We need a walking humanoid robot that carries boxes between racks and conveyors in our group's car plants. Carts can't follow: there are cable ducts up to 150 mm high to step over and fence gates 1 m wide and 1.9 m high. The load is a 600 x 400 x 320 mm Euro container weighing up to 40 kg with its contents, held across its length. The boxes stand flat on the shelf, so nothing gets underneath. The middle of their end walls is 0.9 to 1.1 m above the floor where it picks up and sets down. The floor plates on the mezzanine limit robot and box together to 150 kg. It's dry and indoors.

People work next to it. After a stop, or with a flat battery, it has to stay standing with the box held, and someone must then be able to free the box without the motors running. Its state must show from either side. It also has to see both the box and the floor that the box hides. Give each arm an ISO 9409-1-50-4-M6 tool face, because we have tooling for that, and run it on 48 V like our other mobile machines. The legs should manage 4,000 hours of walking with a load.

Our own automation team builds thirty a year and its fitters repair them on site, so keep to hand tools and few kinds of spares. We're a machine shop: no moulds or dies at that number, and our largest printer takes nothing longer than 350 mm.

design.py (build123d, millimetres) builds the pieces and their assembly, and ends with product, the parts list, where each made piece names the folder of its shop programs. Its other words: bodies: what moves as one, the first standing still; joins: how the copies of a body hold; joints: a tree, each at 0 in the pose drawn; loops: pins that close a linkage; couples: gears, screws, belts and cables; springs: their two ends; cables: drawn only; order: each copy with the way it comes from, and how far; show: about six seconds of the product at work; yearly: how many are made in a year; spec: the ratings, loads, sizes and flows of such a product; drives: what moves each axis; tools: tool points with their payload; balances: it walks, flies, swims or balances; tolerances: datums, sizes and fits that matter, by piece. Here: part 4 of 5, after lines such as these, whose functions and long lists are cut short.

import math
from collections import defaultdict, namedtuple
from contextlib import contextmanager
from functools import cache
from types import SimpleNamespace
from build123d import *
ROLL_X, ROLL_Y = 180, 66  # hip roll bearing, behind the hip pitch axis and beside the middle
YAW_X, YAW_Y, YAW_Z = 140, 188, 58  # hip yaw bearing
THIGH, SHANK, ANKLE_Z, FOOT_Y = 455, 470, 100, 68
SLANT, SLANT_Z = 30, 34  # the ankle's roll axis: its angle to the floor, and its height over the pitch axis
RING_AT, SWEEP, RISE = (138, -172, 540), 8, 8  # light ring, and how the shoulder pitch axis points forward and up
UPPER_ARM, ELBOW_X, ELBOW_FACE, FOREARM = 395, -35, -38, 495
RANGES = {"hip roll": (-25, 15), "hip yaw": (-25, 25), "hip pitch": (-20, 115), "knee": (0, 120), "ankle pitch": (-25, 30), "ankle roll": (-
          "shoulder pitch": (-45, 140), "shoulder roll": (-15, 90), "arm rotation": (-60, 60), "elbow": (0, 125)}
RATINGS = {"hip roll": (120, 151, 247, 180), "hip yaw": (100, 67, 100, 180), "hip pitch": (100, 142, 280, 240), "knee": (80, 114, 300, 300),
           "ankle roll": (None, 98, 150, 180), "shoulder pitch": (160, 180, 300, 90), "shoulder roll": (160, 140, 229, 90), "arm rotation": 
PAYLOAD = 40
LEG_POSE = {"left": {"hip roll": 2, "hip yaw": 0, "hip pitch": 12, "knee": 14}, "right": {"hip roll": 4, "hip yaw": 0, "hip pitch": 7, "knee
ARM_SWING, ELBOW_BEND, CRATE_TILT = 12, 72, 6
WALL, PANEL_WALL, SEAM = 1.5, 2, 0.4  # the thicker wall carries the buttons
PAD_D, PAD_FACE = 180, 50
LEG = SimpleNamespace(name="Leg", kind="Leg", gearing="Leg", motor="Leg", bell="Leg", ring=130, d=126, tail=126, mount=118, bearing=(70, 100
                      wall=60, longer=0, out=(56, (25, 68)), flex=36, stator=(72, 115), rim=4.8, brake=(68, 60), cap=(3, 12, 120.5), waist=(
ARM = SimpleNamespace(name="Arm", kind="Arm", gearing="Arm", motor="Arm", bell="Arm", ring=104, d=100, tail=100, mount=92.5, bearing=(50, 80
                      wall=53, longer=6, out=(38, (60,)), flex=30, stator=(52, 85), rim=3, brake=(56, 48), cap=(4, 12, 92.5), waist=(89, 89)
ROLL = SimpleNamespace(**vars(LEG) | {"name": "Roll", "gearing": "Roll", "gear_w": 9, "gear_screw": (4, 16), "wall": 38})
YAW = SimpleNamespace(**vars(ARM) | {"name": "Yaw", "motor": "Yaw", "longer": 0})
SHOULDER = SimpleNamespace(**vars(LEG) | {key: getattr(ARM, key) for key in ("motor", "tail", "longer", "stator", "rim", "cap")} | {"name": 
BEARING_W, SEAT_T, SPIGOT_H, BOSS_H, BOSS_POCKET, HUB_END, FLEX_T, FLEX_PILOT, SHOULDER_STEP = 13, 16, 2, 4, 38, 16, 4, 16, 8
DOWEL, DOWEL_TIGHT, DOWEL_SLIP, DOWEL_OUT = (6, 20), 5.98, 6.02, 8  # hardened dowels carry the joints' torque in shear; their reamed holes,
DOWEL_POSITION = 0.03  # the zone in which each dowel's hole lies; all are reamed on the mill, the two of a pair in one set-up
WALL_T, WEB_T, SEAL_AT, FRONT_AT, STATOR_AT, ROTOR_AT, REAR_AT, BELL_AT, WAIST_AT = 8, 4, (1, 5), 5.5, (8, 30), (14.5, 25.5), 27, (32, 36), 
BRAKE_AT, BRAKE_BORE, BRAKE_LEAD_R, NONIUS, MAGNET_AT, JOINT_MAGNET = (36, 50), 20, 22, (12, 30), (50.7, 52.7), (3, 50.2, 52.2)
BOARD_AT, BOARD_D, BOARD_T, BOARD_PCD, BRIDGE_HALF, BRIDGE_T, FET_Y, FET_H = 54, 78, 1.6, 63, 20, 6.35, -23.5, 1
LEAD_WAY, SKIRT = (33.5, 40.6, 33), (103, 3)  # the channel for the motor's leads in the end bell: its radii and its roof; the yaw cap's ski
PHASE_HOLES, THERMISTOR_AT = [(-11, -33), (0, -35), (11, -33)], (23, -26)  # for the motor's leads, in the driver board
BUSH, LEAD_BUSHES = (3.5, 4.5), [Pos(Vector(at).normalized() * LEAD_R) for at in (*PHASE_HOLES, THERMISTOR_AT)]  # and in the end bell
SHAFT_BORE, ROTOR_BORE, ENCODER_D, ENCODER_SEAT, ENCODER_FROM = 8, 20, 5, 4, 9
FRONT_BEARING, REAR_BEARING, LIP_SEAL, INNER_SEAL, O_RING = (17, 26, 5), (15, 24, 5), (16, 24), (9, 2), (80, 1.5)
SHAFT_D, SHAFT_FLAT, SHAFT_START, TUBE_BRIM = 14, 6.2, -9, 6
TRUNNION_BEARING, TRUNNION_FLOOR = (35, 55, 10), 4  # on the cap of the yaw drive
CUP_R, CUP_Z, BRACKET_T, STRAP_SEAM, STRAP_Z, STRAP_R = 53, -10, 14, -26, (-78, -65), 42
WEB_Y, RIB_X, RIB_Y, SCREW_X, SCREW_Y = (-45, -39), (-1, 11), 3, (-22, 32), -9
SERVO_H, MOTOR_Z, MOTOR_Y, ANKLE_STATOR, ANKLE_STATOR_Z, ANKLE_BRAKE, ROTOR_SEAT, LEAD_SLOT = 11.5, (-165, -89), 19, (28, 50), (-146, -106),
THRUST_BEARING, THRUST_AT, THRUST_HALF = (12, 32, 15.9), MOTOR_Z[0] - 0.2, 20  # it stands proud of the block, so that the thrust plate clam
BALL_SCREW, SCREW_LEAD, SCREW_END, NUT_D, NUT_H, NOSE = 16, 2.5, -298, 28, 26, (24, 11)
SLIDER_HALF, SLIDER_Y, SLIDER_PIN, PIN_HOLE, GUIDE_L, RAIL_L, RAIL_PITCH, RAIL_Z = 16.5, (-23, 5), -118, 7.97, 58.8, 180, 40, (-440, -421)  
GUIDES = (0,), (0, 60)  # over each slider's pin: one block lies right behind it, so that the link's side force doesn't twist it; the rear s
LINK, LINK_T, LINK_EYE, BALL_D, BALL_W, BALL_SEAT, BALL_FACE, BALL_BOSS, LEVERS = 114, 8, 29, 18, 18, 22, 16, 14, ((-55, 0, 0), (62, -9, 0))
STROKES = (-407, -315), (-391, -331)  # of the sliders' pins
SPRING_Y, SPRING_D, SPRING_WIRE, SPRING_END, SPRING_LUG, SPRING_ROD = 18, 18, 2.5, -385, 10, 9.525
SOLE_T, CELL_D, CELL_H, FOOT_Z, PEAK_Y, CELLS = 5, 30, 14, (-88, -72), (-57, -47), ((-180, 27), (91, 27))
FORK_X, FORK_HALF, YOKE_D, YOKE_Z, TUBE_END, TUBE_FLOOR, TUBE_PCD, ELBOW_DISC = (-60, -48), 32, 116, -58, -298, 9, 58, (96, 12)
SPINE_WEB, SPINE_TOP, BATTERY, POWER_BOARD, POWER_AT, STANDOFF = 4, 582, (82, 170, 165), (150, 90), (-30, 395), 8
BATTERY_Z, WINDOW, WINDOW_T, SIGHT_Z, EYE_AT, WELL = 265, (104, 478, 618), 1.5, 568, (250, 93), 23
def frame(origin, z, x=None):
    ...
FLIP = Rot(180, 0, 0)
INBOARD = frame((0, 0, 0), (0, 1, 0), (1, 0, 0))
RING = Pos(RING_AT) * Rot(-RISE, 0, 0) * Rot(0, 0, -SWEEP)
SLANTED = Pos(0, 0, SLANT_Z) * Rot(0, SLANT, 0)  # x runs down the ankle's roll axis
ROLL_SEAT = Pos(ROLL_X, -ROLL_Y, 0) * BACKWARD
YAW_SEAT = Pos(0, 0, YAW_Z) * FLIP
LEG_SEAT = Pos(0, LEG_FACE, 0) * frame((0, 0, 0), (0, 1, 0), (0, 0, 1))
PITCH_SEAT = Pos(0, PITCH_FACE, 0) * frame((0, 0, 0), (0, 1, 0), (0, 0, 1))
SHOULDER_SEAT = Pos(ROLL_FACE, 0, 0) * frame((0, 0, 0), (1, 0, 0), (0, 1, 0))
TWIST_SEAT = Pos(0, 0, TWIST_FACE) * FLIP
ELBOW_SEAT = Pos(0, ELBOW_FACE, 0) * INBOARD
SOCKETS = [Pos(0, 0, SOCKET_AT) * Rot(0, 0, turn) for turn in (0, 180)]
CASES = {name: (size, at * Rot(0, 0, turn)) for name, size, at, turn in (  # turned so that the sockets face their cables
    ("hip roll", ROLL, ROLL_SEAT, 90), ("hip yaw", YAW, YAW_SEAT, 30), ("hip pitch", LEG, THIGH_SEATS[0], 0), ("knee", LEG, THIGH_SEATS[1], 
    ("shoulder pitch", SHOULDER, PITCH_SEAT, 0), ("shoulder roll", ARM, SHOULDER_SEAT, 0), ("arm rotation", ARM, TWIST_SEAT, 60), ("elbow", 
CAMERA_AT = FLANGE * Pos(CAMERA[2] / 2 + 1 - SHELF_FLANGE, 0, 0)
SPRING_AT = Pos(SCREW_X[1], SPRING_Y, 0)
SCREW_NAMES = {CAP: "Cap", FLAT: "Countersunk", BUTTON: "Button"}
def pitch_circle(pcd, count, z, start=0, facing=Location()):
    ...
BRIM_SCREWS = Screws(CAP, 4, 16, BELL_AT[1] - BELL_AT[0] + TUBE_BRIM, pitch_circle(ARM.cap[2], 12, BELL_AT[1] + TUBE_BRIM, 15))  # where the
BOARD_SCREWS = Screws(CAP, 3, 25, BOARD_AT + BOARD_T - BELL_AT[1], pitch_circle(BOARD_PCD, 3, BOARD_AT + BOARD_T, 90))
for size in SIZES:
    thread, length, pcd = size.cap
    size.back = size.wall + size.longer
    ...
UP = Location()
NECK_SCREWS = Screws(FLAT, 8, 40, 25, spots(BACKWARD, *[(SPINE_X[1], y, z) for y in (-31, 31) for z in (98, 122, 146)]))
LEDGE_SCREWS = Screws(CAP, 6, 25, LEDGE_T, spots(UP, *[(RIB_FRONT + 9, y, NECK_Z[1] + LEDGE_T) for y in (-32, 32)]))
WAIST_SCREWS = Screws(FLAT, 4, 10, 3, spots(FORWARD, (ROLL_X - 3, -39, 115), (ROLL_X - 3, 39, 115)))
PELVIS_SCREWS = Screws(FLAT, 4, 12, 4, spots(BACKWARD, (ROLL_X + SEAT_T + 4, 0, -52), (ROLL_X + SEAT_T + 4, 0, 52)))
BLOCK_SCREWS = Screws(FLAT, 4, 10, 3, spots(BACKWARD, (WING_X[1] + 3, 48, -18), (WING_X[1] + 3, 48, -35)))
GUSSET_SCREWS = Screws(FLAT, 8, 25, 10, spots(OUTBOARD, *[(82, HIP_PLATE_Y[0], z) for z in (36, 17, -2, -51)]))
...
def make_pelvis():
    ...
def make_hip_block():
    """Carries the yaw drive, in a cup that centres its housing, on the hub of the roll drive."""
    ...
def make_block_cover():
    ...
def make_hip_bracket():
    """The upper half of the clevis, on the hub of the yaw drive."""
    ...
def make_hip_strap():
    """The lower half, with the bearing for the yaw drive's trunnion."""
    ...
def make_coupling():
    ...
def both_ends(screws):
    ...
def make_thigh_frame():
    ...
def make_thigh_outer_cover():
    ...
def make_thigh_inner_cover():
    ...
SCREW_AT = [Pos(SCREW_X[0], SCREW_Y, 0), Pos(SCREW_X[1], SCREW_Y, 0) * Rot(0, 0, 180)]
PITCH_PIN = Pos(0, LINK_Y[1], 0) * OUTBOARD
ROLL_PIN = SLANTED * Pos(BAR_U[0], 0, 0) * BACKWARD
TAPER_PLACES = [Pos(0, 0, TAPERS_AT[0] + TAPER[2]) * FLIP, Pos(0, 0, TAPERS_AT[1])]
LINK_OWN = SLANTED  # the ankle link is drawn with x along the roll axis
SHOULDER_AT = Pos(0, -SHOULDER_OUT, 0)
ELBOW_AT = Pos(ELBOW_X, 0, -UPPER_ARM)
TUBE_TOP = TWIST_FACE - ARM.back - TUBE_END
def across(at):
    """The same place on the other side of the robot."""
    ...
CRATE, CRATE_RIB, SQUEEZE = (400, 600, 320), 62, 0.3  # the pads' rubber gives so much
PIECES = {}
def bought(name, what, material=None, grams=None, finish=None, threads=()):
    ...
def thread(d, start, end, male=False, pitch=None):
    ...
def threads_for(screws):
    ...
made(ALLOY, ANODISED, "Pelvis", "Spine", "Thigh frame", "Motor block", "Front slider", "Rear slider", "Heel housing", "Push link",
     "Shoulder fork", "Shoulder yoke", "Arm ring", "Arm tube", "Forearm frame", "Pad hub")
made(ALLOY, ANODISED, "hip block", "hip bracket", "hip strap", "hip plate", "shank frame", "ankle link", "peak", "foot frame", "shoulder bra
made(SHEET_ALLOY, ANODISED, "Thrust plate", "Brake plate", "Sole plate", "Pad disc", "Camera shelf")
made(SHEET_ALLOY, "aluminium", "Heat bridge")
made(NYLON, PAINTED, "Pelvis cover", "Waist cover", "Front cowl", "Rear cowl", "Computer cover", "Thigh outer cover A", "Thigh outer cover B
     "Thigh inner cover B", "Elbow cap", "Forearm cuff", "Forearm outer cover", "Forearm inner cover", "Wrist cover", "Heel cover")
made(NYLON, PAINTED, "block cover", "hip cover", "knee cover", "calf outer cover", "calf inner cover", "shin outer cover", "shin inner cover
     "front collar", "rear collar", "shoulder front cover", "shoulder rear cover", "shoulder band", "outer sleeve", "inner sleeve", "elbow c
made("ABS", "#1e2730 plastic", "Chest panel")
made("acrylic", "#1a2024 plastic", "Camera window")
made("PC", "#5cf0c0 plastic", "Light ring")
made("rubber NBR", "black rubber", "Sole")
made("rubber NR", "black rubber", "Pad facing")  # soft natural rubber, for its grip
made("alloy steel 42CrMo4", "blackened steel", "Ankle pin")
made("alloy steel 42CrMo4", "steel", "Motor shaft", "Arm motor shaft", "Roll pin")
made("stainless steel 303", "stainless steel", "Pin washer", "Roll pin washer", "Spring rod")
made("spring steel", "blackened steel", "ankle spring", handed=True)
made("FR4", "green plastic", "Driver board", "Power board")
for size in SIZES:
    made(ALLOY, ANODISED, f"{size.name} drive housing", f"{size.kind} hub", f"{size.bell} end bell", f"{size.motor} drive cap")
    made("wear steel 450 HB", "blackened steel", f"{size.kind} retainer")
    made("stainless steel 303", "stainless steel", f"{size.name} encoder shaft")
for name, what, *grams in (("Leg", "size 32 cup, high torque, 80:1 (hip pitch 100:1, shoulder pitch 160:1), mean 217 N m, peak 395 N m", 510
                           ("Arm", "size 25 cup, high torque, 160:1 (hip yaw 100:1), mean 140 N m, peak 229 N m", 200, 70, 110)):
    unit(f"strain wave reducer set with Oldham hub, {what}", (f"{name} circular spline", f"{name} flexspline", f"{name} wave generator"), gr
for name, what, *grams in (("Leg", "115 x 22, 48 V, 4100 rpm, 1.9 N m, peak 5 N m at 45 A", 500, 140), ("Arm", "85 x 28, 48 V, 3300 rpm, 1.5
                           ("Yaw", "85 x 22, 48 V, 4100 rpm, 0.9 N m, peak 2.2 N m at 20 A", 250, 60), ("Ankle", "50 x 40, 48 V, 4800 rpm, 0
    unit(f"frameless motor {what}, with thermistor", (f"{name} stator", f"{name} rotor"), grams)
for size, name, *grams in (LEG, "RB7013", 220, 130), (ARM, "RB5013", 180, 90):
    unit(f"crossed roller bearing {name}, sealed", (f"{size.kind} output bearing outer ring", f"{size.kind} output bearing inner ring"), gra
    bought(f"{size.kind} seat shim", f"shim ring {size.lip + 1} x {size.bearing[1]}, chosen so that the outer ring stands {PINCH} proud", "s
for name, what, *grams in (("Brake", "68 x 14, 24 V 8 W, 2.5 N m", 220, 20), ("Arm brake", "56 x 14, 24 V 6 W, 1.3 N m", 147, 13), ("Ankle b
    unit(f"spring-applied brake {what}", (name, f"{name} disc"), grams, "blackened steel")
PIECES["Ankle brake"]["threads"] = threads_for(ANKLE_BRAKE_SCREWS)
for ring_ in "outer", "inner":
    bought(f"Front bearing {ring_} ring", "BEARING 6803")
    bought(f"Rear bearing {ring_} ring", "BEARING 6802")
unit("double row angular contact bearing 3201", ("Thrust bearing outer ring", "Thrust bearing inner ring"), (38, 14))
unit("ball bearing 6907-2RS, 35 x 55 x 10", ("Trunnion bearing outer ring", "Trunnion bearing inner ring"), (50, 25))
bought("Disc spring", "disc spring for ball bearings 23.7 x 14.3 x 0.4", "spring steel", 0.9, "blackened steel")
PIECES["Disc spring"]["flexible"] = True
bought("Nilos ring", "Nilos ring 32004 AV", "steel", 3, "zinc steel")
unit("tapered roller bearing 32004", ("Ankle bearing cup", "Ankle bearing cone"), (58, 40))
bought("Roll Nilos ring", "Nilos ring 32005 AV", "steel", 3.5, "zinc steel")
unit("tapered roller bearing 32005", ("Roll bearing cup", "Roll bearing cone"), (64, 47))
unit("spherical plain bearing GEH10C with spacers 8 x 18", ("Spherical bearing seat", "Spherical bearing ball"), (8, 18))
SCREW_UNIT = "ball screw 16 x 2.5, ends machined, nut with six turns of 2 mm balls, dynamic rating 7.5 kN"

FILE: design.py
bought("Ball screw", SCREW_UNIT, "steel", 260, "steel", [thread(12, (0, 0, THRUST_AT + THRUST_BEARING[2] - 2), (0, 0, ANKLE_STATOR_Z[0] + 5), True, 1)])
bought("Ball nut", SCREW_UNIT, "steel", 105, "steel", [thread(NOSE[0], (0, 0, 0), (0, 0, -NOSE[1]), True, 1.5)])
bought("Rail", "linear guide MGN15H, rail 180 tapped from below", "steel", 191, "steel", threads_for(RAIL_SCREWS))
bought("Guide block", "linear guide MGN15H, rail 180 tapped from below", "steel", 92, "steel", threads_for(GUIDE_SCREWS))
bought("Lip seal", "rotary shaft seal 16 x 24 x 4", "rubber NBR", 2, "black rubber")
bought("Lead bush", "nylon bush 3.5 x 4.5 x 3", "PA6", 0.05, "white plastic")
bought("Inner seal", "shaft seal 5 x 9 x 2", "rubber NBR", 0.2, "black rubber")
bought("Limb socket", "keyed board socket 2 + 4 poles, 60 V 40 A", "PA6", 4, "black plastic")
for name, what in ("Limb plug", "with crimp contacts"), ("End plug", "with a 120 ohm terminator"), ("Sensor plug", "with crimp contacts and a 1 A fuse"):
    bought(name, f"keyed latching plug 2 + 4 poles, 60 V 40 A, {what}", "PA6", 7, "black plastic")
bought("Cable coupling", "keyed latching cable coupling 2 + 4 poles, 60 V 40 A, with flange", "PA6", 14, "black plastic")
bought("Gap pad", "thermal gap pad 40 x 8 x 2.5, 6 W/mK", "silicone", 2, "grey rubber")
bought("Encoder ring", "magnetic nonius encoder ring 12 x 30, tracks of 32 and 31 pole pairs, 1.28 mm poles", "steel", 5, "blackened steel")
bought("Ankle encoder", "absolute multi-turn magnetic encoder 17 + 16 bit, batteryless (Wiegand counter), 5 V", "PA6", 8, "black plastic")
bought("Ankle servo drive", "CAN servo drive 48 V 25 A with two-channel safe torque off, a brake output on channel A and a 1 A fused outlet", "aluminium", 32, "aluminium")
bought("Load cell", "load cell 30 x 14, 2 kN", "stainless steel", 45, "stainless steel", [thread(5, (0, 0, 0), (0, 0, CELL_H))])
bought("Load cell amplifier", "four-channel load cell amplifier 48 V, CAN", "aluminium", 30, "aluminium", threads_for(AMPLIFIER_SCREWS))
bought("Inertial unit", "inertial measurement unit, CAN with 120 ohm terminator, 5 to 60 V", "aluminium", 10, "aluminium")
bought("Battery", "lithium-ion battery 48 V 20 Ah, 150 A peak, with protection, thermistor, fuse, switch input, charge port and a 10 A fused outlet", "aluminium", 5200, "black paint", threads_for(BATTERY_SCREWS))
bought("Camera", "colour and depth camera, USB 5 V 3 W", "aluminium", 72, "aluminium", threads_for(CAMERA_SCREWS))
bought("Floor camera", "time-of-flight depth camera 90 x 70 degrees, 0.2 to 5 m, USB 5 V 2 W", "aluminium", 18, "black paint", threads_for(FLOOR_CAMERA_SCREWS))
for name, what, mass in (("Converter", "DC-DC converter 48 V to 24 V 300 W", 110), ("Brake resistor", "braking resistor in aluminium, 2.7 ohm 100 W, 1.5 kW for 1 s, with a thermostat that opens at 120 C", 120),
                         ("Vision computer", "vision computer 24 V 40 W with fan", 650), ("Motion computer", "real-time computer 24 V 15 W", 280),
                         ("Safety controller", "two-channel safety controller 24 V 3 W with radio stop and a lamp output", 110), ("Contactor", "DC contactor 150 A with precharge, coil 24 V 2 W", 190)):
    bought(name, what, "aluminium", mass, "dark grey paint", threads_for(UNIT_SCREWS[name]))
bought("Stop button", "emergency stop button 22 mm, two break contacts", "PA6", 40, "#c0281e plastic", [thread(22, (0, 0, 0), (0, 0, -14), True, 1)])
bought("Stop button nut", "emergency stop button 22 mm, two break contacts", "PA6", 3, "black plastic", [thread(22, (0, 0, -PANEL_WALL), (0, 0, -PANEL_WALL - 6), False, 1)])
for name, what in (("Main switch", "latching switch 19 mm, 60 V 1 A"), ("Release switch", "key switch 19 mm with spring return, key free only at rest, 60 V 3 A"), ("Charging socket", "keyed panel socket 19 mm, 60 V 10 A"),
                   ("Service socket", "keyed panel socket 19 mm, 2 poles of 60 V 5 A and 4 for data")):
    bought(name, what, "PA6", 20, "black plastic", [thread(PANEL_D, (0, 0, 0), (0, 0, -12), True, 1)])
bought("Panel nut", "panel nut M19 x 1", "PA6", 1, "black plastic", [thread(PANEL_D, (0, 0, -PANEL_WALL), (0, 0, -PANEL_WALL - 4), False, 1)])
bought("Shim", "shim ring DIN 988 9 x 15, chosen for the bearings' preload", "steel", 0.5, "steel")
bought("Lifting eye", "lifting eye DIN 580 M8", "steel", 55, "zinc steel", [thread(8, (0, 0, 0), (0, 0, -13), True)])
bought("LED strip", "green LED strip 24 V 3 W", "PVC", 9, "#2cf0a0 plastic")
bought("Light switch", "transistor switch 24 V 2 A, off without a signal", "PA6", 0.4, "black plastic")
bought("Spring washer", "washer DIN 9021 M6", "steel", 3, "zinc steel")
bought("Drive dowel", "hardened dowel pin 6 m6 x 20, to ISO 8734", "steel", 4.4, "steel")
bought("Slider pin", "hardened dowel pin 8 m6 x 28, to ISO 8734", "steel", 11, "steel")
bought("Spacer", "spacer 3.2 x 6 x 8", "aluminium", 0.5, "aluminium")
bought("Ring spacer", "spacer 3.2 x 6 x 5", "aluminium", 0.3, "aluminium")
bought("Board spacer", "spacer 3.2 x 6 x 18", "aluminium", 1, "aluminium")
for name, what in (("O-ring", "ORING 80x1.5"), ("Encoder magnet", "MAGNET 6x2"), ("Joint magnet", "MAGNET 3x2"), ("Insert", "INSERT M4x6"), ("Lock nut", "ISO4035 M12x1"), ("Stud", "ISO4026 M6x16"),
                   ("Dowel", "ISO2338 6x16"), ("Hip dowel", "ISO2338 8x20")):
    bought(name, what)
bought("Crate", "Euro container 600 x 400 x 320", "PP", 2400, "#a4a6a6 plastic")
PIECES["Crate"]["prop"] = True

TOLERANCES = {}


def dowelled(name, dowels, depth):
    """Holds a piece's holes for dowels to a close position; they lie `depth` along the dowels."""
    holes = [(at * Pos(0, 0, depth)).position for at in dowels]
    for piece, side in [(name, 1)] if name in PIECES else [(f"Left {name}", 1), (f"Right {name}", -1)]:
        features = TOLERANCES.setdefault(piece, {"general": "ISO 2768-mK", "features": []})["features"]
        features += [{"at": [round(v, 2) for v in (x, side * y, z)], "position": DOWEL_POSITION} for x, y, z in holes]


for size in LEG, ARM:
    dowelled(f"{size.kind} hub", size.dowels, DOWEL_OUT + HUB_END / 2)
for name, size, at in (("hip block", ROLL, ROLL_OUTPUT), ("hip bracket", YAW, YAW_IN_HIP * YAW_SEAT), ("hip plate", LEG, LEG_SEAT), ("shank frame", LEG, LEG_SEAT), ("Shoulder fork", SHOULDER, PITCH_SEAT),
                       ("Shoulder fork", ARM, SHOULDER_AT * SHOULDER_SEAT), ("Shoulder yoke", ARM, TWIST_SEAT), ("Forearm frame", ARM, ELBOW_SEAT)):
    dowelled(name, [at * pin for pin in size.dowels], DOWEL_OUT / 2)
for name, dowels, depth in (("hip plate", GUSSET_DOWELS, -5), ("hip bracket", GUSSET_DOWELS, 5), ("shank frame", MOTOR_DOWELS, 5), ("Motor block", MOTOR_DOWELS, 16),
                            ("Arm tube", pitch_circle(TUBE_PCD, 2, TUBE_TOP), -5), ("elbow bracket", TUBE_DOWELS, 16), ("Pad hub", [TOOL_PIN], 4)):
    dowelled(name, dowels, depth)


# ---------------------------------------------------------------- Putting it together

PLACES, BODIES, STEPS, OPEN_SOCKETS = defaultdict(list), defaultdict(list), [[]], {}
JOINS, JOINTS, LOOPS, COUPLES, DRIVES, SPRINGS, TOOLS, CABLES = ([] for _ in range(8))
X, Y, Z = Vector(1, 0, 0), Vector(0, 1, 0), Vector(0, 0, 1)
DARK, PALE = "black rubber", "#b4b4ae plastic"
END_FOR_END, BACK_TO_FRONT = Rot(180, 0, 0), Rot(0, 0, 180)


class Link:
    """A frame on a body. The right side is reckoned like the left one, and mirrored."""

    def __init__(self, body, at, side=""):
        self.body, self.at, self.side = body, at, side

    def __mul__(self, at):
        return Link(self.body, self.at * at, self.side)

    def next(self, name, at):
        return Link(f"{self.side} {name}", self.at * at, self.side)

    def place(self):
        return across(self.at) if self.side == "right" else self.at

    def point(self, at=(0, 0, 0)):
        return [round(v, 4) for v in (self * Pos(*at)).place().position]

    def way(self, way):
        return [round(v, 6) for v in ((self * Pos(*way)).place().position - self.place().position).normalized()]

    def axis(self, way):
        return self.way(-way if self.side == "right" else way)


def put(piece, link, turn=None):
    """One more copy. A handed piece has its side in its name; one that serves both sides may be turned round for the right."""
    if piece not in PIECES:
        piece = f"{link.side.title()} {piece[0].lower()}{piece[1:]}"
    PLACES[piece].append(link.place() * turn if turn and link.side == "right" else link.place())
    BODIES[link.body].append(f"{piece}-{len(PLACES[piece])}")
    return BODIES[link.body][-1]


def bring(copies, link, way, travel):
    STEPS[-1].append({"put": copies, "from": link.way(way), "travel": travel} if way else {"put": copies})


def fit(piece, link, way=None, travel=150, turn=None, **joins):
    copy = put(piece, link, turn)
    bring([copy], link, way, travel)
    JOINS.extend([copy, other, kind] for kind, other in joins.items())
    return copy


def fit_pair(first, link, second, other, way, travel=150):
    """The two parts of a bought unit."""
    copies = [put(first, link), put(second, other)]
    bring(copies, link, way, travel)
    return copies


def fasten(screws, link, sunk=12):
    name = f"{SCREW_NAMES[screws.standard]} screw M{screws.d}x{screws.length}"
    PIECES[name] = {"bought": f"{screws.standard} M{screws.d}x{screws.length}", "finish": "blackened steel"}
    by_way = defaultdict(list)
    for at in screws.seats:
        by_way[tuple((link * at).way(Z))].append(put(name, link * at))
    STEPS[-1] += [{"put": copies, "from": list(way), "travel": screws.length + sunk} for way, copies in by_way.items()]


def fit_inserts(screws, link, holder):
    for at in screws.seats:
        fit("Insert", link * at * Pos(0, 0, -screws.grip), Z, 12, press=holder)  # melted in


@contextmanager
def group(name, link, way, travel=200):
    """What is built on the bench, and then put on as one."""
    STEPS.append([])
    yield
    steps = STEPS.pop()
    STEPS[-1].append({"group": name, "steps": steps})
    bring([f"@{name}"], link, way, travel)


def cable(d, finish, *runs):
    """Each run is clipped to its link, and bent round at its corners; from one run to the next the cable hangs free."""
    through = []
    for link, corners in runs:
        points = [Vector(c) for c in corners]
        ways = [(b - a).normalized() for a, b in zip(points, points[1:])]
        marks = [(points[0], ways[0])]
        for corner, a, b in zip(points[1:], ways, ways[1:]):
            reach = BEND * d * math.tan(math.radians(a.get_angle(b)) / 2)
            marks += [(corner - a * reach, a), (corner + b * reach, b)]
        through += [[link.body, link.point(at), link.way(way)] for at, way in (*marks, (points[-1], ways[-1]))]
    CABLES.append({"d": d, "finish": finish, "through": through})


def hinge(name, on, moves, at, axis, pose):
    JOINTS.append({"name": f"{moves.side} {name}", "type": "hinge", "on": on.body, "moves": moves.body, "at": at.point(), "axis": at.axis(axis),
                   "range": [round(end - pose[name], 2) for end in RANGES[name]]})


def drive(name, holder, output):
    """Builds a rotary drive into its seat in the link `holder`; `output` is the seat's place on the link that it turns. Gives its cap.

    The housing's two faces, and the screws through its wall and through the hub, take liquid sealant.
    """
    (size, at), joint = CASES[name], f"{holder.side} {name}"
    kind, brake_name = size.kind, "Brake" if size.kind == "Leg" else "Arm brake"
    case, out = Link(holder.body, (holder * at).place()), Link(output.body, output.place())
    wall, back, rotor = case * Pos(0, 0, size.wall), case * Pos(0, 0, size.back), Link(f"{joint} rotor", case.at * Pos(0, 0, size.wall))
    tail = rotor * Pos(0, 0, size.longer)
    ratio, rated, peak, speed = RATINGS[name]
    with group(f"{joint} motor", case, Z):
        housing = fit(f"{size.name} drive housing", case)
        fit(f"{size.gearing} circular spline", case, -Z)
        fasten(size.gear_screws, case)
        fit("Lip seal", wall * Pos(0, 0, SEAL_AT[0]), Z, press=housing)
        stator = fit(f"{size.motor} stator", wall, Z, glue=housing)
        with group(f"{joint} rotor", case, Z):
            shaft = fit("Arm motor shaft" if size.longer else "Motor shaft", rotor)
            fit("Inner seal", rotor * Pos(0, 0, SHAFT_START), -Z, 20, press=shaft)
            magnets = fit(f"{size.motor} rotor", rotor, Z, glue=shaft)
            front = fit_pair("Front bearing outer ring", wall * Pos(0, 0, FRONT_AT), "Front bearing inner ring", rotor * Pos(0, 0, FRONT_AT), -Z)
            rear = fit_pair("Rear bearing outer ring", back * Pos(0, 0, REAR_AT), "Rear bearing inner ring", tail * Pos(0, 0, REAR_AT), Z)
        generator = fit(f"{size.gearing} wave generator", rotor * Pos(0, 0, -size.wall), -Z, glue=shaft)
        fit("Disc spring", back, Z)
        bell = fit(f"{size.bell} end bell", back, Z)
        for bush in LEAD_BUSHES:
            fit("Lead bush", back * bush, Z, 10, press=bell)
        brake = fit_pair(brake_name, back, f"{brake_name} disc", tail, Z)
        fasten(size.brake_screws, back)
        fit("Encoder ring", tail, Z, glue=shaft)
        bring([put("Board spacer", back * seat_ * Pos(0, 0, -BOARD_SCREWS.grip)) for seat_ in BOARD_SCREWS.seats], back, Z, 40)
        with group(f"{joint} board", back, Z):
            board = fit("Driver board", back * Pos(0, 0, BOARD_AT))
            OPEN_SOCKETS[joint] = [(back * place, fit("Limb socket", back * place, Z, 20, solder=board)) for place in SOCKETS]
        fasten(BOARD_SCREWS, back)
        fit("O-ring", back * Pos(0, 0, BELL_AT[1] + 0.4 * O_RING[1]), Z)
        with group(f"{joint} cap", back, Z):
            cap = fit("Arm tube" if name == "arm rotation" else f"{size.motor} drive cap", back)
            bridge = fit("Heat bridge", back, -Z, 60, glue=cap)
            fit("Gap pad", back, -Z, 60, glue=bridge)
        fasten(BRIM_SCREWS if name == "arm rotation" else size.cap_screws, back)
    for bush, hole in zip(LEAD_BUSHES, (*PHASE_HOLES, THERMISTOR_AT)):
        cable(PHASE_WIRE, DARK, (back, [bush.position + Z * STATOR_AT[1], (*hole, BOARD_AT)]))
    cable(WIRE - 1, DARK, (back, [(0, BRAKE_LEAD_R, BRAKE_AT[1]), (0, BRAKE_LEAD_R, BOARD_AT)]))
    fit(f"{kind} seat shim", case, -Z, 30)
    with group(f"{joint} output", case, -Z):
        hub = fit(f"{kind} hub", out)
        rings = fit_pair(f"{kind} output bearing outer ring", case, f"{kind} output bearing inner ring", out, -Z)
        for pin in size.dowels:
            fit("Drive dowel", out * pin, -Z, 30, press=hub)
        flexspline = fit(f"{size.gearing} flexspline", out, Z)
        fasten(size.flex_screws, out)
        spindle = fit(f"{size.name} encoder shaft", out, Z, glue=hub)
        fit("Joint magnet", out * Pos(0, 0, size.back + JOINT_MAGNET[1]), Z, glue=spindle)
    fit(f"{kind} retainer", case, -Z, 20)
    fasten(size.mount_screws, case)
    JOINS.extend([*pair, "press"] for pair in ((front[1], shaft), (rear[1], shaft), (rings[1], hub)))
    JOINS.extend([*pair, "glue"] for pair in ((front[0], housing), (brake[1], shaft)))
    axis = next(j for j in JOINTS if j["name"] == joint)
    JOINTS.append({"name": rotor.body, "type": "hinge", "on": case.body, "moves": rotor.body, "at": case.point(), "axis": axis["axis"]})
    COUPLES.append({"follows": rotor.body, "drive": joint, "ratio": -ratio if axis["on"] == case.body else ratio, "between": [generator, flexspline], "unit": True})
    DRIVES.append({"joint": joint, "by": [stator, magnets], "rated": rated, "peak": peak, "speed": speed, "brake": True})
    return cap


def connect(side, name, first="Limb plug"):
    """Pushes the plugs into both sockets of a drive, from outside its cap."""
    for kind, (link, socket) in zip((first, "Limb plug"), OPEN_SOCKETS.pop(f"{side} {name}")):
        fit(kind, link, X, 16, press=socket)


def level_foot(pose):
    """The ankle's angles that keep the sole level."""
    slant = math.radians(SLANT)
    roll = -math.asin(math.sin(math.radians(pose["hip roll"])) / math.cos(slant))
    pitch = math.degrees(math.atan(math.tan(slant) / math.cos(roll))) - SLANT + pose["knee"] - pose["hip pitch"]
    return {**pose, "ankle pitch": pitch, "ankle roll": math.degrees(roll)}


def parallel_pads(swing, elbow):
    """The arm's angles when it swings straight forward."""
    arm = Plane(RING.inverse() * Rot(0, swing, 0))
    return {"shoulder pitch": math.degrees(math.atan2(arm.z_dir.X, arm.z_dir.Z)), "shoulder roll": RISE + math.degrees(math.asin(arm.z_dir.Y)),
            "arm rotation": math.degrees(math.atan2(arm.x_dir.Y, arm.y_dir.Y)), "elbow": elbow}


def leg_links(body, pose):
    block_ = body.next("hip block", Pos(0, -ROLL_Y, 0) * Rot(pose["hip roll"], 0, 0) * Pos(YAW_X, ROLL_Y - YAW_Y, 0))
    hip = block_.next("hip", Rot(0, 0, pose["hip yaw"]) * YAW_IN_HIP.inverse())
    thigh = hip.next("thigh", Rot(0, pose["hip pitch"], 0) * Pos(0, 0, -THIGH / 2))
    shank = thigh.next("shank", Pos(0, 0, -THIGH / 2) * Rot(0, -pose["knee"], 0))
    ankle = shank.next("ankle", Pos(0, 0, -SHANK) * Rot(0, pose["ankle pitch"], 0))
    foot = ankle.next("foot", Pos(0, FOOT_Y, 0) * SLANTED * Rot(pose["ankle roll"], 0, 0) * SLANTED.inverse())
    return block_, hip, thigh, shank, ankle, foot


def arm_links(body, pose):
    fork = body.next("shoulder", RING * Rot(0, pose["shoulder pitch"], 0))
    yoke = fork.next("yoke", SHOULDER_AT * Rot(RISE - pose["shoulder roll"], 0, 0))
    upper = yoke.next("upper arm", Rot(0, 0, pose["arm rotation"]))
    return fork, yoke, upper, upper.next("forearm", ELBOW_AT * Rot(0, pose["elbow"], 0))


POSE = {side: {**level_foot(pose), **parallel_pads(ARM_SWING, ELBOW_BEND)} for side, pose in LEG_POSE.items()}
HIP_Z = ANKLE_Z - leg_links(Link("", UP), POSE["left"])[-1].at.position.Z
TORSO = Link("torso", Pos(0, 0, HIP_Z))
SPRING_LENGTH = {}

def taper_pair(name, fixed, turning, housing):
    """The two tapered roller bearings of an ankle pin."""
    for at in TAPER_PLACES:
        JOINS.append([fit_pair(f"{name} bearing cup", fixed * at, f"{name} bearing cone", turning * at, Z, 60)[0], housing, "press"])


def close_pin(pin, shield, washer, travel):
    fit(shield, pin * TAPER_PLACES[1], Z, travel)
    fit("Shim", pin, Z, travel)
    fit(washer, pin, Z, travel)
    fasten(PIN_SCREW, pin, travel / 2)


def build_foot(ankle, foot):
    pin = ankle * Pos(0, FOOT_Y, 0) * ROLL_PIN
    fit("Foot frame", foot)
    fit("Load cell amplifier", foot, -Z)
    fasten(AMPLIFIER_SCREWS, foot)
    fit("Inertial unit", foot * FOOT_IMU_AT, Z)
    fasten(IMU_SCREWS, foot * FOOT_IMU_AT)
    bring([put("Load cell", foot * Pos(x, y, CELL_Z)) for x, y in CELL_SPOTS], foot, -Z, 40)
    fasten(CELL_SCREWS, foot)
    with group(f"{foot.side} heel", foot, Z):
        taper_pair("Roll", foot * ROLL_PIN, pin, fit("Heel housing", foot))
    fasten(HEEL_SCREWS, foot)
    fit("Toe cover", foot, Z)
    fasten(TOE_SCREWS, foot)
    with group(f"{foot.side} ankle link", pin, -Z):
        link = fit("Ankle link", ankle * LINK_OWN)
        for name, shield, at in ("Ankle pin", "Nilos ring", ankle * PITCH_PIN), ("Roll pin", "Roll Nilos ring", pin):
            fit(name, at, -Z, 90, press=link)
            fit(shield, at * TAPER_PLACES[0], -Z, 50)
    close_pin(pin, "Roll Nilos ring", "Roll pin washer", 60)
    fit("Heel cover", foot, X)
    fasten(HEEL_COVER_SCREWS, foot)
    fit("Peak", foot, -Y)
    fasten(PEAK_SCREWS, foot)
    plate = fit("Sole plate", foot, -Z)
    fasten(SOLE_SCREWS, foot)
    fit("Sole", foot, -Z, glue=plate)


def build_actuator(shank, lever, k):
    """An ankle motor with its ball screw, slider and link; `lever` is where the link ends."""
    name, x = ("front", "rear")[k], SCREW_X[k]
    ball = (shank.at.inverse() * lever.at).position
    pin = Vector(x, SCREW_Y, ball.Z + math.sqrt(LINK ** 2 - (ball.X - x) ** 2 - (ball.Y - SCREW_Y) ** 2))
    case, screw, slider = shank * SCREW_AT[k], shank.next(f"{name} screw", SCREW_AT[k]), shank.next(f"{name} slider", Pos(x, 0, pin.Z - SLIDER_PIN))
    along = (ball - pin).normalized()
    link = shank.next(f"{name} link", frame(pin, Y - along * along.Y, along))
    upper = slider * Pos(0, SCREW_Y, SLIDER_PIN) * INBOARD
    with group(screw.body, shank, -Z):
        spindle, nut = fit_pair("Ball screw", screw, "Ball nut", slider * Pos(0, SCREW_Y, 0), None)
        fit("Thrust plate", case, Z)
        fit_pair("Thrust bearing outer ring", case * Pos(0, 0, THRUST_AT), "Thrust bearing inner ring", screw * Pos(0, 0, THRUST_AT), Z)
        fit("Lock nut", screw * Pos(0, 0, THRUST_AT + THRUST_BEARING[2]), Z)
        rotor = fit("Ankle rotor", screw, Z, glue=spindle)
        fit("Encoder magnet", screw * Pos(0, 0, MOTOR_Z[1]), Z, glue=spindle)
    fasten(THRUST_SCREWS, case)
    with group(slider.body, shank, -Z):
        body = fit(f"{name.title()} slider", slider, turn=BACK_TO_FRONT)
        for z in GUIDES[k]:
            fit("Guide block", slider * Pos(0, 0, z), -Y, 30, turn=BACK_TO_FRONT)
            fasten(GUIDE_SCREWS, slider * Pos(0, 0, z), 24)
        with group(link.body, shank, -Z, 60):
            bar = fit("Push link", link)
            for at, centre in (link, upper), (link * Pos(LINK, 0, 0), lever * INBOARD):
                JOINS.append([fit_pair("Spherical bearing seat", at, "Spherical bearing ball", centre, Z, 40)[0], bar, "press"])
        fit("Slider pin", slider * Pos(0, SLIDER_Y[0], SLIDER_PIN) * INBOARD, Z, 40, press=body)
    fit("Rail", shank * RAILS_AT[k], -Z, 2 * RAIL_L, turn=BACK_TO_FRONT)
    JOINTS.append({"name": slider.body, "type": "slide", "on": shank.body, "moves": slider.body, "at": slider.point(), "axis": shank.way(Z),
                   "range": [round(end - pin.Z, 1) for end in STROKES[k]]})
    JOINTS.append({"name": link.body, "type": "ball", "on": slider.body, "moves": link.body, "at": link.point(), "axis": link.way(X), "range": [-35, 35]})
    JOINTS.append({"name": screw.body, "type": "hinge", "on": shank.body, "moves": screw.body, "at": screw.point(), "axis": shank.way(Z)})
    LOOPS.append({"between": [link.body, lever.body], "type": "ball", "at": lever.point()})
    COUPLES.append({"follows": screw.body, "drive": slider.body, "ratio": -360 / SCREW_LEAD, "between": [spindle, nut], "unit": True})
    return slider, rotor, screw, spindle


def build_shank(shank, ankle, foot):
    side = shank.side
    taper_pair("Ankle", shank * Pos(0, 0, -SHANK) * PITCH_PIN, ankle * PITCH_PIN, fit("Shank frame", shank))
    with group(f"{side} ankle motors", shank, Y):
        motors = fit("Motor block", shank, turn=Pos(sum(SCREW_X), 0, 0) * BACK_TO_FRONT)
        for at in MOTOR_DOWELS:
            fit("Drive dowel", shank * at, -Z, 30, press=motors)
        screws = []
        for k, (joint, lever) in enumerate((("ankle roll", foot * Pos(0, -FOOT_Y, 0)), ("ankle pitch", ankle))):
            slider, rotor, *screw = build_actuator(shank, lever * Pos(LEVERS[k]), k)
            stator = fit("Ankle stator", shank * SCREW_AT[k], Z, glue=motors)
            fit("Ankle servo drive", shank * Pos(SCREW_X[k], 0, 0), Y, turn=BACK_TO_FRONT)
            fasten(SERVO_SCREWS, shank * Pos(SCREW_X[k], 0, 0))
            _, rated, peak, speed = RATINGS[joint]
            # The rear screw pitches the ankle; the front one follows it, and rolls the foot by what it does more or less
            DRIVES.append({"joint": f"{side} {joint}", "by": [stator, rotor], "rated": rated, "peak": peak, "speed": speed, "brake": True, **({} if k else {"with": f"{side} ankle pitch"})})
            screws.append(screw)
        with group(f"{side} ankle brakes", shank, Z):
            fit("Brake plate", shank, turn=Pos(sum(SCREW_X), 0, 0) * BACK_TO_FRONT)
            for at, (screw, spindle) in zip(SCREW_AT, screws):
                JOINS.append([fit_pair("Ankle brake", shank * at, "Ankle brake disc", screw, -Z, 30)[1], spindle, "glue"])
                fasten(ANKLE_BRAKE_SCREWS, shank * at)
        for at in SCREW_AT:
            fit("Ankle encoder", shank * at, Z)
            fasten(ENCODER_SCREWS, shank * at)
        guide, lug = shank * SPRING_AT, slider * Pos(0, SPRING_Y, -SPRING_LUG)
        SPRING_LENGTH[side] = round((guide.at.inverse() * lug.at).position.Z - SPRING_END, 2)
        fit("Stud", guide * Pos(0, 0, MOTOR_Z[0] - 8) * FLIP, Z, 20)
        fit("Spring rod", guide, -Z, 240)
        spring = fit("Ankle spring", guide * Pos(0, 0, SPRING_END), -Z)
        fit("Spring washer", guide * Pos(0, 0, SPRING_END) * FLIP, Z, 20)
        fasten(SPRING_SCREW, guide)
        SPRINGS.append({"copy": spring, "from": [shank.body, guide.point((0, 0, SPRING_END))], "to": [slider.body, lug.point()]})
    fasten(MOTOR_SCREWS, shank)
    for at in RAILS_AT:
        fasten(RAIL_SCREWS, shank * at)
    with group(f"{side} foot", shank, Y):
        build_foot(ankle, foot)
    close_pin(ankle * PITCH_PIN, "Nilos ring", "Pin washer", 30)
    fasten(FRONT_BALL_SCREW, foot)
    fasten(REAR_BALL_SCREW, ankle)
    for name in "Calf", "Shin":
        fit(f"{name} outer cover", shank, -Y)
        fit(f"{name} inner cover", shank, Y)
    for screws in SHANK_COVER_SCREWS:
        fasten(screws, shank)


def build_thigh(hip, thigh, shank):
    fit("Thigh frame", thigh, turn=END_FOR_END)
    drive("hip pitch", thigh, hip * LEG_SEAT)
    drive("knee", thigh, shank * LEG_SEAT)
    for name, screws, way in ("outer", THIGH_OUTER_SCREWS, -Y), ("inner", THIGH_INNER_SCREWS, Y):
        for half in "A", "B":
            fit(f"Thigh {name} cover {half}", thigh, way, turn=END_FOR_END)
        fasten(both_ends(screws), thigh)
    connect(thigh.side, "hip pitch", "End plug")
    connect(thigh.side, "knee")


def build_leg(side):
    body, pose = Link("torso", TORSO.at, side), POSE[side]
    block_, hip, thigh, shank, ankle, foot = leg_links(body, pose)
    hinge("hip roll", body, block_, body * ROLL_SEAT, Z, pose)
    hinge("hip yaw", block_, hip, block_, Z, pose)
    hinge("hip pitch", hip, thigh, hip, Y, pose)
    hinge("knee", thigh, shank, shank, -Y, pose)
    hinge("ankle pitch", shank, ankle, ankle, Y, pose)
    hinge("ankle roll", ankle, foot, foot * SLANTED, X, pose)
    yaw = hip * YAW_IN_HIP * YAW_SEAT
    drive("hip roll", body, block_ * ROLL_OUTPUT)
    with group(f"{side} hip", block_, -X):
        fit("Hip block", block_)
        drive("hip yaw", block_, yaw)
        connect(side, "hip yaw")
        fit("Block cover", block_, -Z)
        fasten(BLOCK_SCREWS, block_)
        fit("Cable coupling", block_ * COUPLING_AT, Z, 20, turn=BACK_TO_FRONT)
        fasten(COUPLING_SCREWS, block_ * COUPLING_AT)
        bracket = fit("Hip bracket", hip, Z)
        fasten(YAW.out_screws, yaw)
        with group(f"{side} strap", hip, -Z):
            strap, at = fit("Hip strap", hip), Pos(0, 0, STRAP_Z[1] - TRUNNION_BEARING[2])
            JOINS.append([fit_pair("Trunnion bearing outer ring", hip * YAW_IN_HIP * at, "Trunnion bearing inner ring", block_ * at, Z, 30)[0], strap, "press"])
        fasten(STRAP_SCREWS, hip)
        for at in GUSSET_DOWELS:
            fit("Hip dowel", hip * at * Pos(0, 0, -10), -Z, 30, press=bracket)  # m6 in H7
    fasten(ROLL.out_screws, block_ * ROLL_OUTPUT)
    with group(f"{side} leg", hip, -Y, 300):
        build_thigh(hip, thigh, shank)
        fit("Hip plate", hip, -Y)
        fasten(LEG.out_screws, hip * LEG_SEAT)
        with group(f"{side} shank", shank, -Y):
            build_shank(shank, ankle, foot)
        fasten(LEG.out_screws, shank * LEG_SEAT)
        fit("Knee cover", shank, -Y)
        fasten(KNEE_COVER_SCREWS, shank)
    fasten(GUSSET_SCREWS, hip)
    fit("Hip cover", hip, -Y, 30)
    fasten(HIP_COVER_SCREWS, hip)


def build_torso():
    fit("Pelvis cover", TORSO, X)
    fasten(PELVIS_SCREWS, TORSO)
    for side in POSE:
        connect(side, "hip roll")
    with group("waist", TORSO, -X, 40):
        fit("Waist cover", TORSO)
        bring([put("Floor camera", TORSO)], TORSO * WAIST_SLOPE, -Z, 40)
        fasten(FLOOR_CAMERA_SCREWS, TORSO)
    fasten(WAIST_SCREWS, TORSO)
    fit("Spine", TORSO, X)
    fasten(LEDGE_SCREWS, TORSO)
    fasten(NECK_SCREWS, TORSO)
    for name, (_, _, back) in UNITS.items():
        fit(name, TORSO, X if back else -X)
        fasten(UNIT_SCREWS[name], TORSO)
    board = TORSO * POWER_FRAME
    bring([put("Spacer", board * at * Pos(0, 0, -POWER_SCREWS.grip)) for at in POWER_SCREWS.seats], board, Z, 30)
    with group("power board", board, Z, 150):
        fit("Light switch", board * Pos(*LIGHT_SWITCH_AT, BOARD_T), Z, 20, solder=fit("Power board", board))
    fasten(POWER_SCREWS, board)
    fit("Inertial unit", TORSO * TORSO_IMU_AT, Z)
    fasten(IMU_SCREWS, TORSO * TORSO_IMU_AT)
    with group("camera", TORSO, Z):
        fit("Camera shelf", TORSO)
        fit("Camera", TORSO * CAMERA_AT, -Z)
        fasten(CAMERA_SCREWS, TORSO * CAMERA_AT)
    fasten(SHELF_SCREWS, TORSO)


def build_shoulder(side):
    body, pose = Link("torso", TORSO.at, side), POSE[side]
    fork, yoke, upper, forearm = arm_links(body, pose)
    hinge("shoulder pitch", body, fork, fork, Y, pose)
    hinge("shoulder roll", fork, yoke, yoke, -X, pose)
    hinge("arm rotation", yoke, upper, upper, Z, pose)
    hinge("elbow", upper, forearm, forearm, Y, pose)
    with group(f"{side} shoulder bracket", body, -Y):
        fit("Shoulder bracket", body * RING)
        drive("shoulder pitch", body * RING, fork * PITCH_SEAT)
        connect(side, "shoulder pitch")
    fasten(BRACKET_SCREWS, body * RING)
    with group(f"{side} flank", body, -Y):
        fit_inserts(some(PANEL_SCREWS, 0, 1, 2), body, fit("Flank", body))
    fasten(FLANK_SCREWS, body)


def bond_cowl(name):
    middle = fit(f"{name} cowl", TORSO)
    for side in POSE:
        fit(f"{name} collar", Link("torso", TORSO.at, side), -Y, glue=middle)
    return middle


def close_torso():
    fit("Battery", TORSO, -X)
    fasten(BATTERY_SCREWS, TORSO, 30)
    fit("Chest panel", TORSO, -X)
    fasten(PANEL_SCREWS, TORSO)
    with group("rear cowl", TORSO, X):
        bond_cowl("Rear")
    fasten(COWL_SCREWS, TORSO)
    bring([put("Lifting eye", TORSO * at) for at in EYES], TORSO, Z, 80)
    with group("front cowl", TORSO, -X):
        cowl = bond_cowl("Front")
        fit_inserts(BROW_SCREWS, TORSO, cowl)
        fit("Camera window", TORSO, -X, glue=cowl)
    fasten(BROW_SCREWS, TORSO)
    with group("hump", TORSO, X):
        fit("Computer cover", TORSO)
        fit("Stop button", TORSO * STOP_AT, Z, 60)
        fit("Stop button nut", TORSO * STOP_AT, -Z, 60)
        for name, at in PANEL_UNITS.items():
            fit(name, TORSO * at, Z, 60)
            fit("Panel nut", TORSO * at, -Z, 60)
    fasten(HUMP_SCREWS, TORSO)


def build_arm(side):
    body = Link("torso", TORSO.at, side)
    fork, yoke, upper, forearm = arm_links(body, POSE[side])
    bring([put("Ring spacer", body * RING * at * Pos(0, 0, -RING_SCREWS.grip)) for at in RING_SCREWS.seats], body * RING, -Y, 30)
    with group(f"{side} light ring", fork, -Y):
        fit("LED strip", body * RING * INBOARD, -Z, 30, glue=fit("Light ring", body * RING, turn=BACK_TO_FRONT))
    fasten(RING_SCREWS, body * RING)
    fit("Shoulder fork", fork, -Y, turn=END_FOR_END)
    fasten(SHOULDER.deep_screws, fork * PITCH_SEAT)
    with group(f"{side} arm", fork, X):
        fit("Arm ring", upper * TWIST_SEAT)
        tube = drive("arm rotation", upper, yoke * TWIST_SEAT)
        for at in TUBE_DOWELS:
            fit("Drive dowel", upper * at, Z, 30, press=tube)
        connect(side, "arm rotation")
        fit("Elbow bracket", upper, -Z)
        fasten(TUBE_SCREWS, upper)
        drive("elbow", upper * ELBOW_AT, forearm * ELBOW_SEAT)
        connect(side, "elbow", "Sensor plug")
        fit("Elbow cover", upper * ELBOW_AT, Y)
        fasten(ELBOW_SCREWS, upper * ELBOW_AT)
        fit("Outer sleeve", upper, -Y)
        fit("Inner sleeve", upper, Y)
        fasten(SLEEVE_SCREWS, upper)
        fit("Shoulder yoke", yoke, Z)
        fasten(ARM.deep_screws, yoke * TWIST_SEAT)
        drive("shoulder roll", yoke, fork * SHOULDER_AT * SHOULDER_SEAT)
        connect(side, "shoulder roll")
        fit("Shoulder band", yoke, X)
        fasten(BAND_SCREWS, yoke)
    fasten(ARM.out_screws, fork * SHOULDER_AT * SHOULDER_SEAT)
    with group(f"{side} shoulder cover", fork, -X):
        fit_inserts(REAR_LOBE_SCREWS, fork, fit("Shoulder front cover", fork))
    fasten(FRONT_LOBE_SCREWS, fork)
    fit("Shoulder rear cover", fork, X)
    fasten(REAR_LOBE_SCREWS, fork, 80)
    return forearm


def build_forearm(forearm):
    tool, same = forearm * TOOL_AT, {"turn": BACK_TO_FRONT}
    with group(forearm.body, forearm, -Y):
        frame_ = fit("Forearm frame", forearm, **same)
        fit("Inertial unit", forearm * ARM_IMU_AT, Z)
        fasten(IMU_SCREWS, forearm * ARM_IMU_AT)
        fit("Forearm cuff", forearm, Y, **same)
        fasten(CUFF_SCREWS, forearm)
        fit("Forearm outer cover", forearm, -Y, **same)
        fit("Forearm inner cover", forearm, Y, **same)
        fasten(FOREARM_SCREWS, forearm)
        fit("Wrist cover", forearm, -Y, **same)
        fasten(WRIST_SCREWS, forearm)
        fasten(WRIST_SEAM_SCREWS, forearm)
        fit("Dowel", tool * TOOL_PIN * Pos(0, 0, -7), Z, 30, press=frame_)  # m6 in H7, and kept in by the pad's disc
        fit("Pad hub", tool, Z)
        pad = fit("Pad disc", tool, Z)
        fasten(PAD_SCREWS, tool)
        facing = fit("Pad facing", tool, Z, glue=pad)
    fasten(ARM.out_screws, forearm * ELBOW_SEAT)
    fit("Elbow cap", forearm, -Y, **same)
    fasten(ELBOW_CAP_SCREWS, forearm)
    TOOLS.append({"on": facing, "at": forearm.point((0, PAD_FACE, -FOREARM)), "payload_kg": PAYLOAD / 2})


def wire_leg(side):
    body, hip, knee = Link("torso", TORSO.at, side), f"{side} hip", f"{side} knee"
    block_, _, thigh, shank, _, foot = leg_links(body, POSE[side])
    cable(LEG_CABLE, DARK, (body, [plug(hip, None, side), plug(hip, WAIST_RUN[0][0], side), *WAIST_RUN]))
    cable(LEG_CABLE, DARK, (body, ROLL_OUT_RUN), (block_, YAW_IN_RUN))
    cable(LEG_CABLE, PALE, (block_, YAW_OUT_RUN), (thigh, PITCH_IN_RUN))
    cable(LEG_CABLE, DARK, (body, [plug(knee, None, side), plug(knee, KNEE_RUN[0][0], side), *KNEE_RUN]), (block_, COUPLING_IN_RUN))
    cable(LEG_CABLE, PALE, (block_, COUPLING_ENDS[2:]), (thigh, [*THIGH_RUN, *((x, y, -z) for x, y, z in reversed(THIGH_RUN[2:])), *reversed(lead("knee", 1, 40))]))
    cable(LEG_CABLE, PALE, (thigh, KNEE_OUT_RUN), (shank, SHANK_IN_RUN))
    cable(LEG_CABLE, DARK, (shank, [(x, 26, -124) for x in (SCREW_X[1] - 15, SCREW_X[0] + 15)]))
    for x, to in zip(SCREW_X, (1, -1)):
        z = ANKLE_STATOR_Z[1] + 1.3
        for k, d in enumerate((1.5, PHASE_WIRE, PHASE_WIRE, PHASE_WIRE)):  # thermistor and phases lie side by side under the brake
            beside, end = x + to * (18.6 + 2.35 * k), -107 - 3.5 * k
            cable(d, DARK, (shank, [(beside - to * 4, SCREW_Y, z), (beside, 2, z), (beside, 10, z), (beside, 26, end), (x + to * 13.5, 26, end)]))
        cable(1.5, DARK, (shank, [(x + to * 22, -1, -101.5), (x + to * 24, 6, -101.5), (x + to * 24, 29, -101.5), (x + to * 15, 29, -105)]))  # brake
        cable(2, DARK, (shank, [(x, SCREW_Y + 8, ENCODER_AT + 4), (x, 26, ENCODER_AT + 4), (x, 26, -104)]))
    cable(SENSOR_CABLE, PALE, (shank, SHANK_RUN), (foot, FOOT_RUN))
    z = FOOT_Z[0] + 3
    cable(2, DARK, (foot, [(-104, 0, z), (-71, 0, z)]))
    for k in -1, 1:
        cable(2, DARK, (foot, [(-160, 12 * k, z), (-168, 18 * k, z)]))
        cable(2, DARK, (foot, [(-104, 14 * k, z), (-88, 14 * k, z), (-76, 22 * k, z), (-10, 22 * k, z), (20, 1.2 * k, z), (CELLS[1][0], 1.2 * k, z), (CELLS[1][0], 12 * k, z)]))


def wire_arm(side):
    body, name, light = Link("torso", TORSO.at, side), f"{side} arm", f"{side} ring"
    fork, yoke, upper, forearm = arm_links(body, POSE[side])
    cable(ARM_CABLE, DARK, (body, [plug(name, None, side), plug(name, 195, side), *(tuple((RING * Pos(at)).position) for at in reversed(lead("shoulder pitch", 1, -38)))]))
    cable(ARM_CABLE, DARK, (body * RING, RING_RUN), (fork, FORK_RUN), (yoke, ROLL_IN_RUN))
    cable(ARM_CABLE, PALE, (yoke, BAND_RUN), (upper, SLEEVE_RUN))
    cable(ARM_CABLE, DARK, (upper, TUBE_RUN))
    cable(SENSOR_CABLE, PALE, (upper * ELBOW_AT, ELBOW_OUT_RUN), (forearm, FOREARM_RUN))
    cable(WIRE, DARK, (body, [*(tuple((RING * Pos(at)).position) for at in LIGHT_RUN), plug(light, 172, side), plug(light, None, side)]))

def wire_torso():
    top = BATTERY_Z + BATTERY[2] / 2
    for d, corners in (
            (BATTERY_CABLE, [(215, 80, top), (215, 80, 370)]),
            (BATTERY_CABLE, [(192, 84, 401), (165, 84, 401), plug("battery plus", 165), plug("battery plus")]),
            (BATTERY_CABLE, [(162, plug("battery minus")[1], top), plug("battery minus", 162), plug("battery minus")]),
            (CONTROL_CABLE, [(160, 0, top), (160, 0, 505), (222, 0, 505)]),
            (CONTROL_CABLE, [(292, 50, 448), (277, 50, 448), (272, 80, 412), (257, 80, 388), (257, 78, 354), (234, 77, 354)]),
            (WIRE, [(298, 31.5, 448), (298, 40.5, 448)]),
            (WIRE, [(292, 78, 500), (281, 78, 500), (281, 56, 545), (256, 56, 545), (244, 56, 554), (228, 56, 554), (228, 24, 536), (228, 20, 519)]),
            (WIRE, [(292, 78, 493), (274, 78, 493), (274, 70, 545), (256, 70, 545), (244, 70, 554), (229, 70, 554), (229, 46, 470), plug("release", 206), plug("release")]),
            (WIRE, [(292, 80, 445), (280, 80, 445), (280, 92, 480), (280, 80, 545), (256, 80, 545), (245, 80, 554), (232, 80, 554), (232, 54, 470), (198, 44, 440), plug("service", 198), plug("service")]),
            (WIRE, [(292, 78, 452), (268, 78, 452)]),
            (WIRE, [(234, -60, 456), (234, -60, 420), (252, -48, 412), (252, -15, 412)]),
            (WIRE, FLOOR_CAMERA_RUN),
            (CONTROL_CABLE, [plug("converter"), plug("converter", 204), (204, -15, 475), (222, -15, 475)]),
            (CONTROL_CABLE, [plug("controls"), plug("controls", 202), (202, 62, 354), (254, 62, 354), (254, 62, 394)]),
            (CONTROL_CABLE, [(253, 40, 430), (253, 40, 438)]),
            (CONTROL_CABLE, [(255, 6, 500), (255, -4, 500)]),
            (WIRE, [(253, 75, 405), (253, 90, 405), (253, 90, 354), (226, 92, 354), (226, 92, 370)]),
            (WIRE, [(284, 34, 496), (274, 34, 496), (274, 34, 412), (264, 34, 412)]),
            (SENSOR_CABLE, [plug("resistor"), plug("resistor", 200), (200, -90, 462), (214, -90, 462)]),
            (WIRE, [*(tuple((CAMERA_AT * Pos(0, -38, z)).position) for z in (0, 14)), (202, -40, 597), (202, -40, 554), (254, -40, 554), (254, -40, 542)]),
            (WIRE, [(229, 0, 545), (218, 0, 545), (218, 40, 554), (254, 40, 554), (254, 40, 542)])):
        cable(d, DARK, (TORSO, corners))


fit("Pelvis", TORSO)
for side in POSE:
    build_leg(side)
build_torso()
for side in POSE:
    build_shoulder(side)
close_torso()
left_forearm, right_forearm = (build_arm(side) for side in POSE)
build_forearm(left_forearm)
grip = Vector(left_forearm.point((0, PAD_FACE, -FOREARM)))
# Both pads press on the crate and carry it by its ribs, which are drawn 0.5 mm over the pads' rims; it is counted with the left forearm
fit("Crate", Link(left_forearm.body, Pos(grip.X, 0, grip.Z) * Rot(0, CRATE_TILT, 0) * Pos(0, 0, PAD_D / 2 + 0.5 - CRATE[2] / 2 + CRATE_RIB)), Y, 700)
build_forearm(right_forearm)
wire_torso()
for side in POSE:
    wire_leg(side)
    wire_arm(side)


def make_ankle_spring(side):
    return make_ring(SPRING_D - 2 * SPRING_WIRE, SPRING_D, 0, SPRING_LENGTH[side])


def copies(name, piece):
    return [at * piece for at in PLACES[name]]


if __name__ == "__main__":
    assembly = Compound(children=[
        *copies("Pelvis", make_pelvis()),  # Pelvis
        *copies("Roll drive housing", make_housing(ROLL)),  # Roll drive housing
        *copies("Roll circular spline", make_circular_spline(ROLL)),  # Roll circular spline
        *copies("Lip seal", make_ring(*LIP_SEAL, 0, SEAL_AT[1] - SEAL_AT[0])),  # Lip seal
        *copies("Leg stator", make_stator(LEG)),  # Leg stator
        *copies("Motor shaft", make_motor_shaft(LEG)),  # Motor shaft
        *copies("Inner seal", make_ring(ENCODER_D, INNER_SEAL[0], 0, INNER_SEAL[1])),  # Inner seal
        *copies("Leg rotor", make_rotor(LEG)),  # Leg rotor
        *copies("Front bearing outer ring", make_race(FRONT_BEARING, True)),  # Front bearing outer ring
        *copies("Front bearing inner ring", make_race(FRONT_BEARING, False)),  # Front bearing inner ring
        *copies("Rear bearing outer ring", make_race(REAR_BEARING, True)),  # Rear bearing outer ring
        *copies("Rear bearing inner ring", make_race(REAR_BEARING, False)),  # Rear bearing inner ring
        *copies("Roll wave generator", make_wave_generator(ROLL)),  # Roll wave generator
        *copies("Disc spring", make_disc_spring()),  # Disc spring
        *copies("Leg end bell", make_end_bell(LEG)),  # Leg end bell
        *copies("Lead bush", make_ring(*BUSH, LEAD_WAY[2], BELL_AT[1])),  # Lead bush
        *copies("Brake", make_brake(LEG)),  # Brake
        *copies("Brake disc", make_brake_disc(LEG)),  # Brake disc
        *copies("Encoder ring", make_ring(*NONIUS, *MAGNET_AT)),  # Encoder ring
        *copies("Board spacer", make_ring(3.2, 6, 0, BOARD_AT - BELL_AT[1])),  # Board spacer
        *copies("Driver board", make_driver_board()),  # Driver board
        *copies("Limb socket", make_socket()),  # Limb socket
        *copies("O-ring", make_o_ring()),  # O-ring
        *copies("Leg drive cap", make_cap(LEG)),  # Leg drive cap
        *copies("Heat bridge", make_heat_bridge()),  # Heat bridge
        *copies("Gap pad", make_gap_pad()),  # Gap pad
        *copies("Leg seat shim", make_seat_shim(LEG)),  # Leg seat shim
        *copies("Leg hub", make_hub(LEG)),  # Leg hub
        *copies("Leg output bearing outer ring", make_race((*LEG.bearing, BEARING_W), True)),  # Leg output bearing outer ring
        *copies("Leg output bearing inner ring", make_race((*LEG.bearing, BEARING_W), False)),  # Leg output bearing inner ring
        *copies("Drive dowel", make_ring(0, DOWEL[0], 0, DOWEL[1])),  # Drive dowel
        *copies("Roll flexspline", make_flexspline(ROLL)),  # Roll flexspline
        *copies("Roll encoder shaft", make_encoder_shaft(ROLL)),  # Roll encoder shaft
        *copies("Joint magnet", make_ring(0, JOINT_MAGNET[0], 0, 2)),  # Joint magnet
        *copies("Leg retainer", make_retainer(LEG)),  # Leg retainer
        *copies("Left hip block", make_hip_block()),  # Left hip block
        *copies("Yaw drive housing", make_housing(YAW)),  # Yaw drive housing
        *copies("Arm circular spline", make_circular_spline(ARM)),  # Arm circular spline
        *copies("Yaw stator", make_stator(YAW)),  # Yaw stator
        *copies("Yaw rotor", make_rotor(YAW)),  # Yaw rotor
        *copies("Arm wave generator", make_wave_generator(ARM)),  # Arm wave generator
        *copies("Arm end bell", make_end_bell(ARM)),  # Arm end bell
        *copies("Arm brake", make_brake(ARM)),  # Arm brake
        *copies("Arm brake disc", make_brake_disc(ARM)),  # Arm brake disc
        *copies("Yaw drive cap", make_yaw_cap()),  # Yaw drive cap
        *copies("Arm seat shim", make_seat_shim(ARM)),  # Arm seat shim
        *copies("Arm hub", make_hub(ARM)),  # Arm hub
        *copies("Arm output bearing outer ring", make_race((*ARM.bearing, BEARING_W), True)),  # Arm output bearing outer ring
        *copies("Arm output bearing inner ring", make_race((*ARM.bearing, BEARING_W), False)),  # Arm output bearing inner ring
        *copies("Arm flexspline", make_flexspline(ARM)),  # Arm flexspline
        *copies("Yaw encoder shaft", make_encoder_shaft(YAW)),  # Yaw encoder shaft
        *copies("Arm retainer", make_retainer(ARM)),  # Arm retainer
        *copies("Limb plug", make_plug()),  # Limb plug
        *copies("Left block cover", make_block_cover()),  # Left block cover
        *copies("Cable coupling", make_coupling()),  # Cable coupling
        *copies("Left hip bracket", make_hip_bracket()),  # Left hip bracket
        *copies("Left hip strap", make_hip_strap()),  # Left hip strap
        *copies("Trunnion bearing outer ring", make_race(TRUNNION_BEARING, True)),  # Trunnion bearing outer ring
        *copies("Trunnion bearing inner ring", make_race(TRUNNION_BEARING, False)),  # Trunnion bearing inner ring
        *copies("Hip dowel", make_ring(0, 8, 0, 20)),  # Hip dowel
        *copies("Thigh frame", make_thigh_frame()),  # Thigh frame
        *copies("Leg drive housing", make_housing(LEG)),  # Leg drive housing
        *copies("Leg circular spline", make_circular_spline(LEG)),  # Leg circular spline
        *copies("Leg wave generator", make_wave_generator(LEG)),  # Leg wave generator
        *copies("Leg flexspline", make_flexspline(LEG)),  # Leg flexspline
        *copies("Leg encoder shaft", make_encoder_shaft(LEG)),  # Leg encoder shaft
        *copies("Thigh outer cover A", make_thigh_outer_cover()),  # Thigh outer cover A
        *copies("Thigh outer cover B", mirrored(make_thigh_outer_cover, "XY")),  # Thigh outer cover B
        *copies("Thigh inner cover A", make_thigh_inner_cover()),  # Thigh inner cover A
        *copies("Thigh inner cover B", mirrored(make_thigh_inner_cover, "XY")),  # Thigh inner cover B
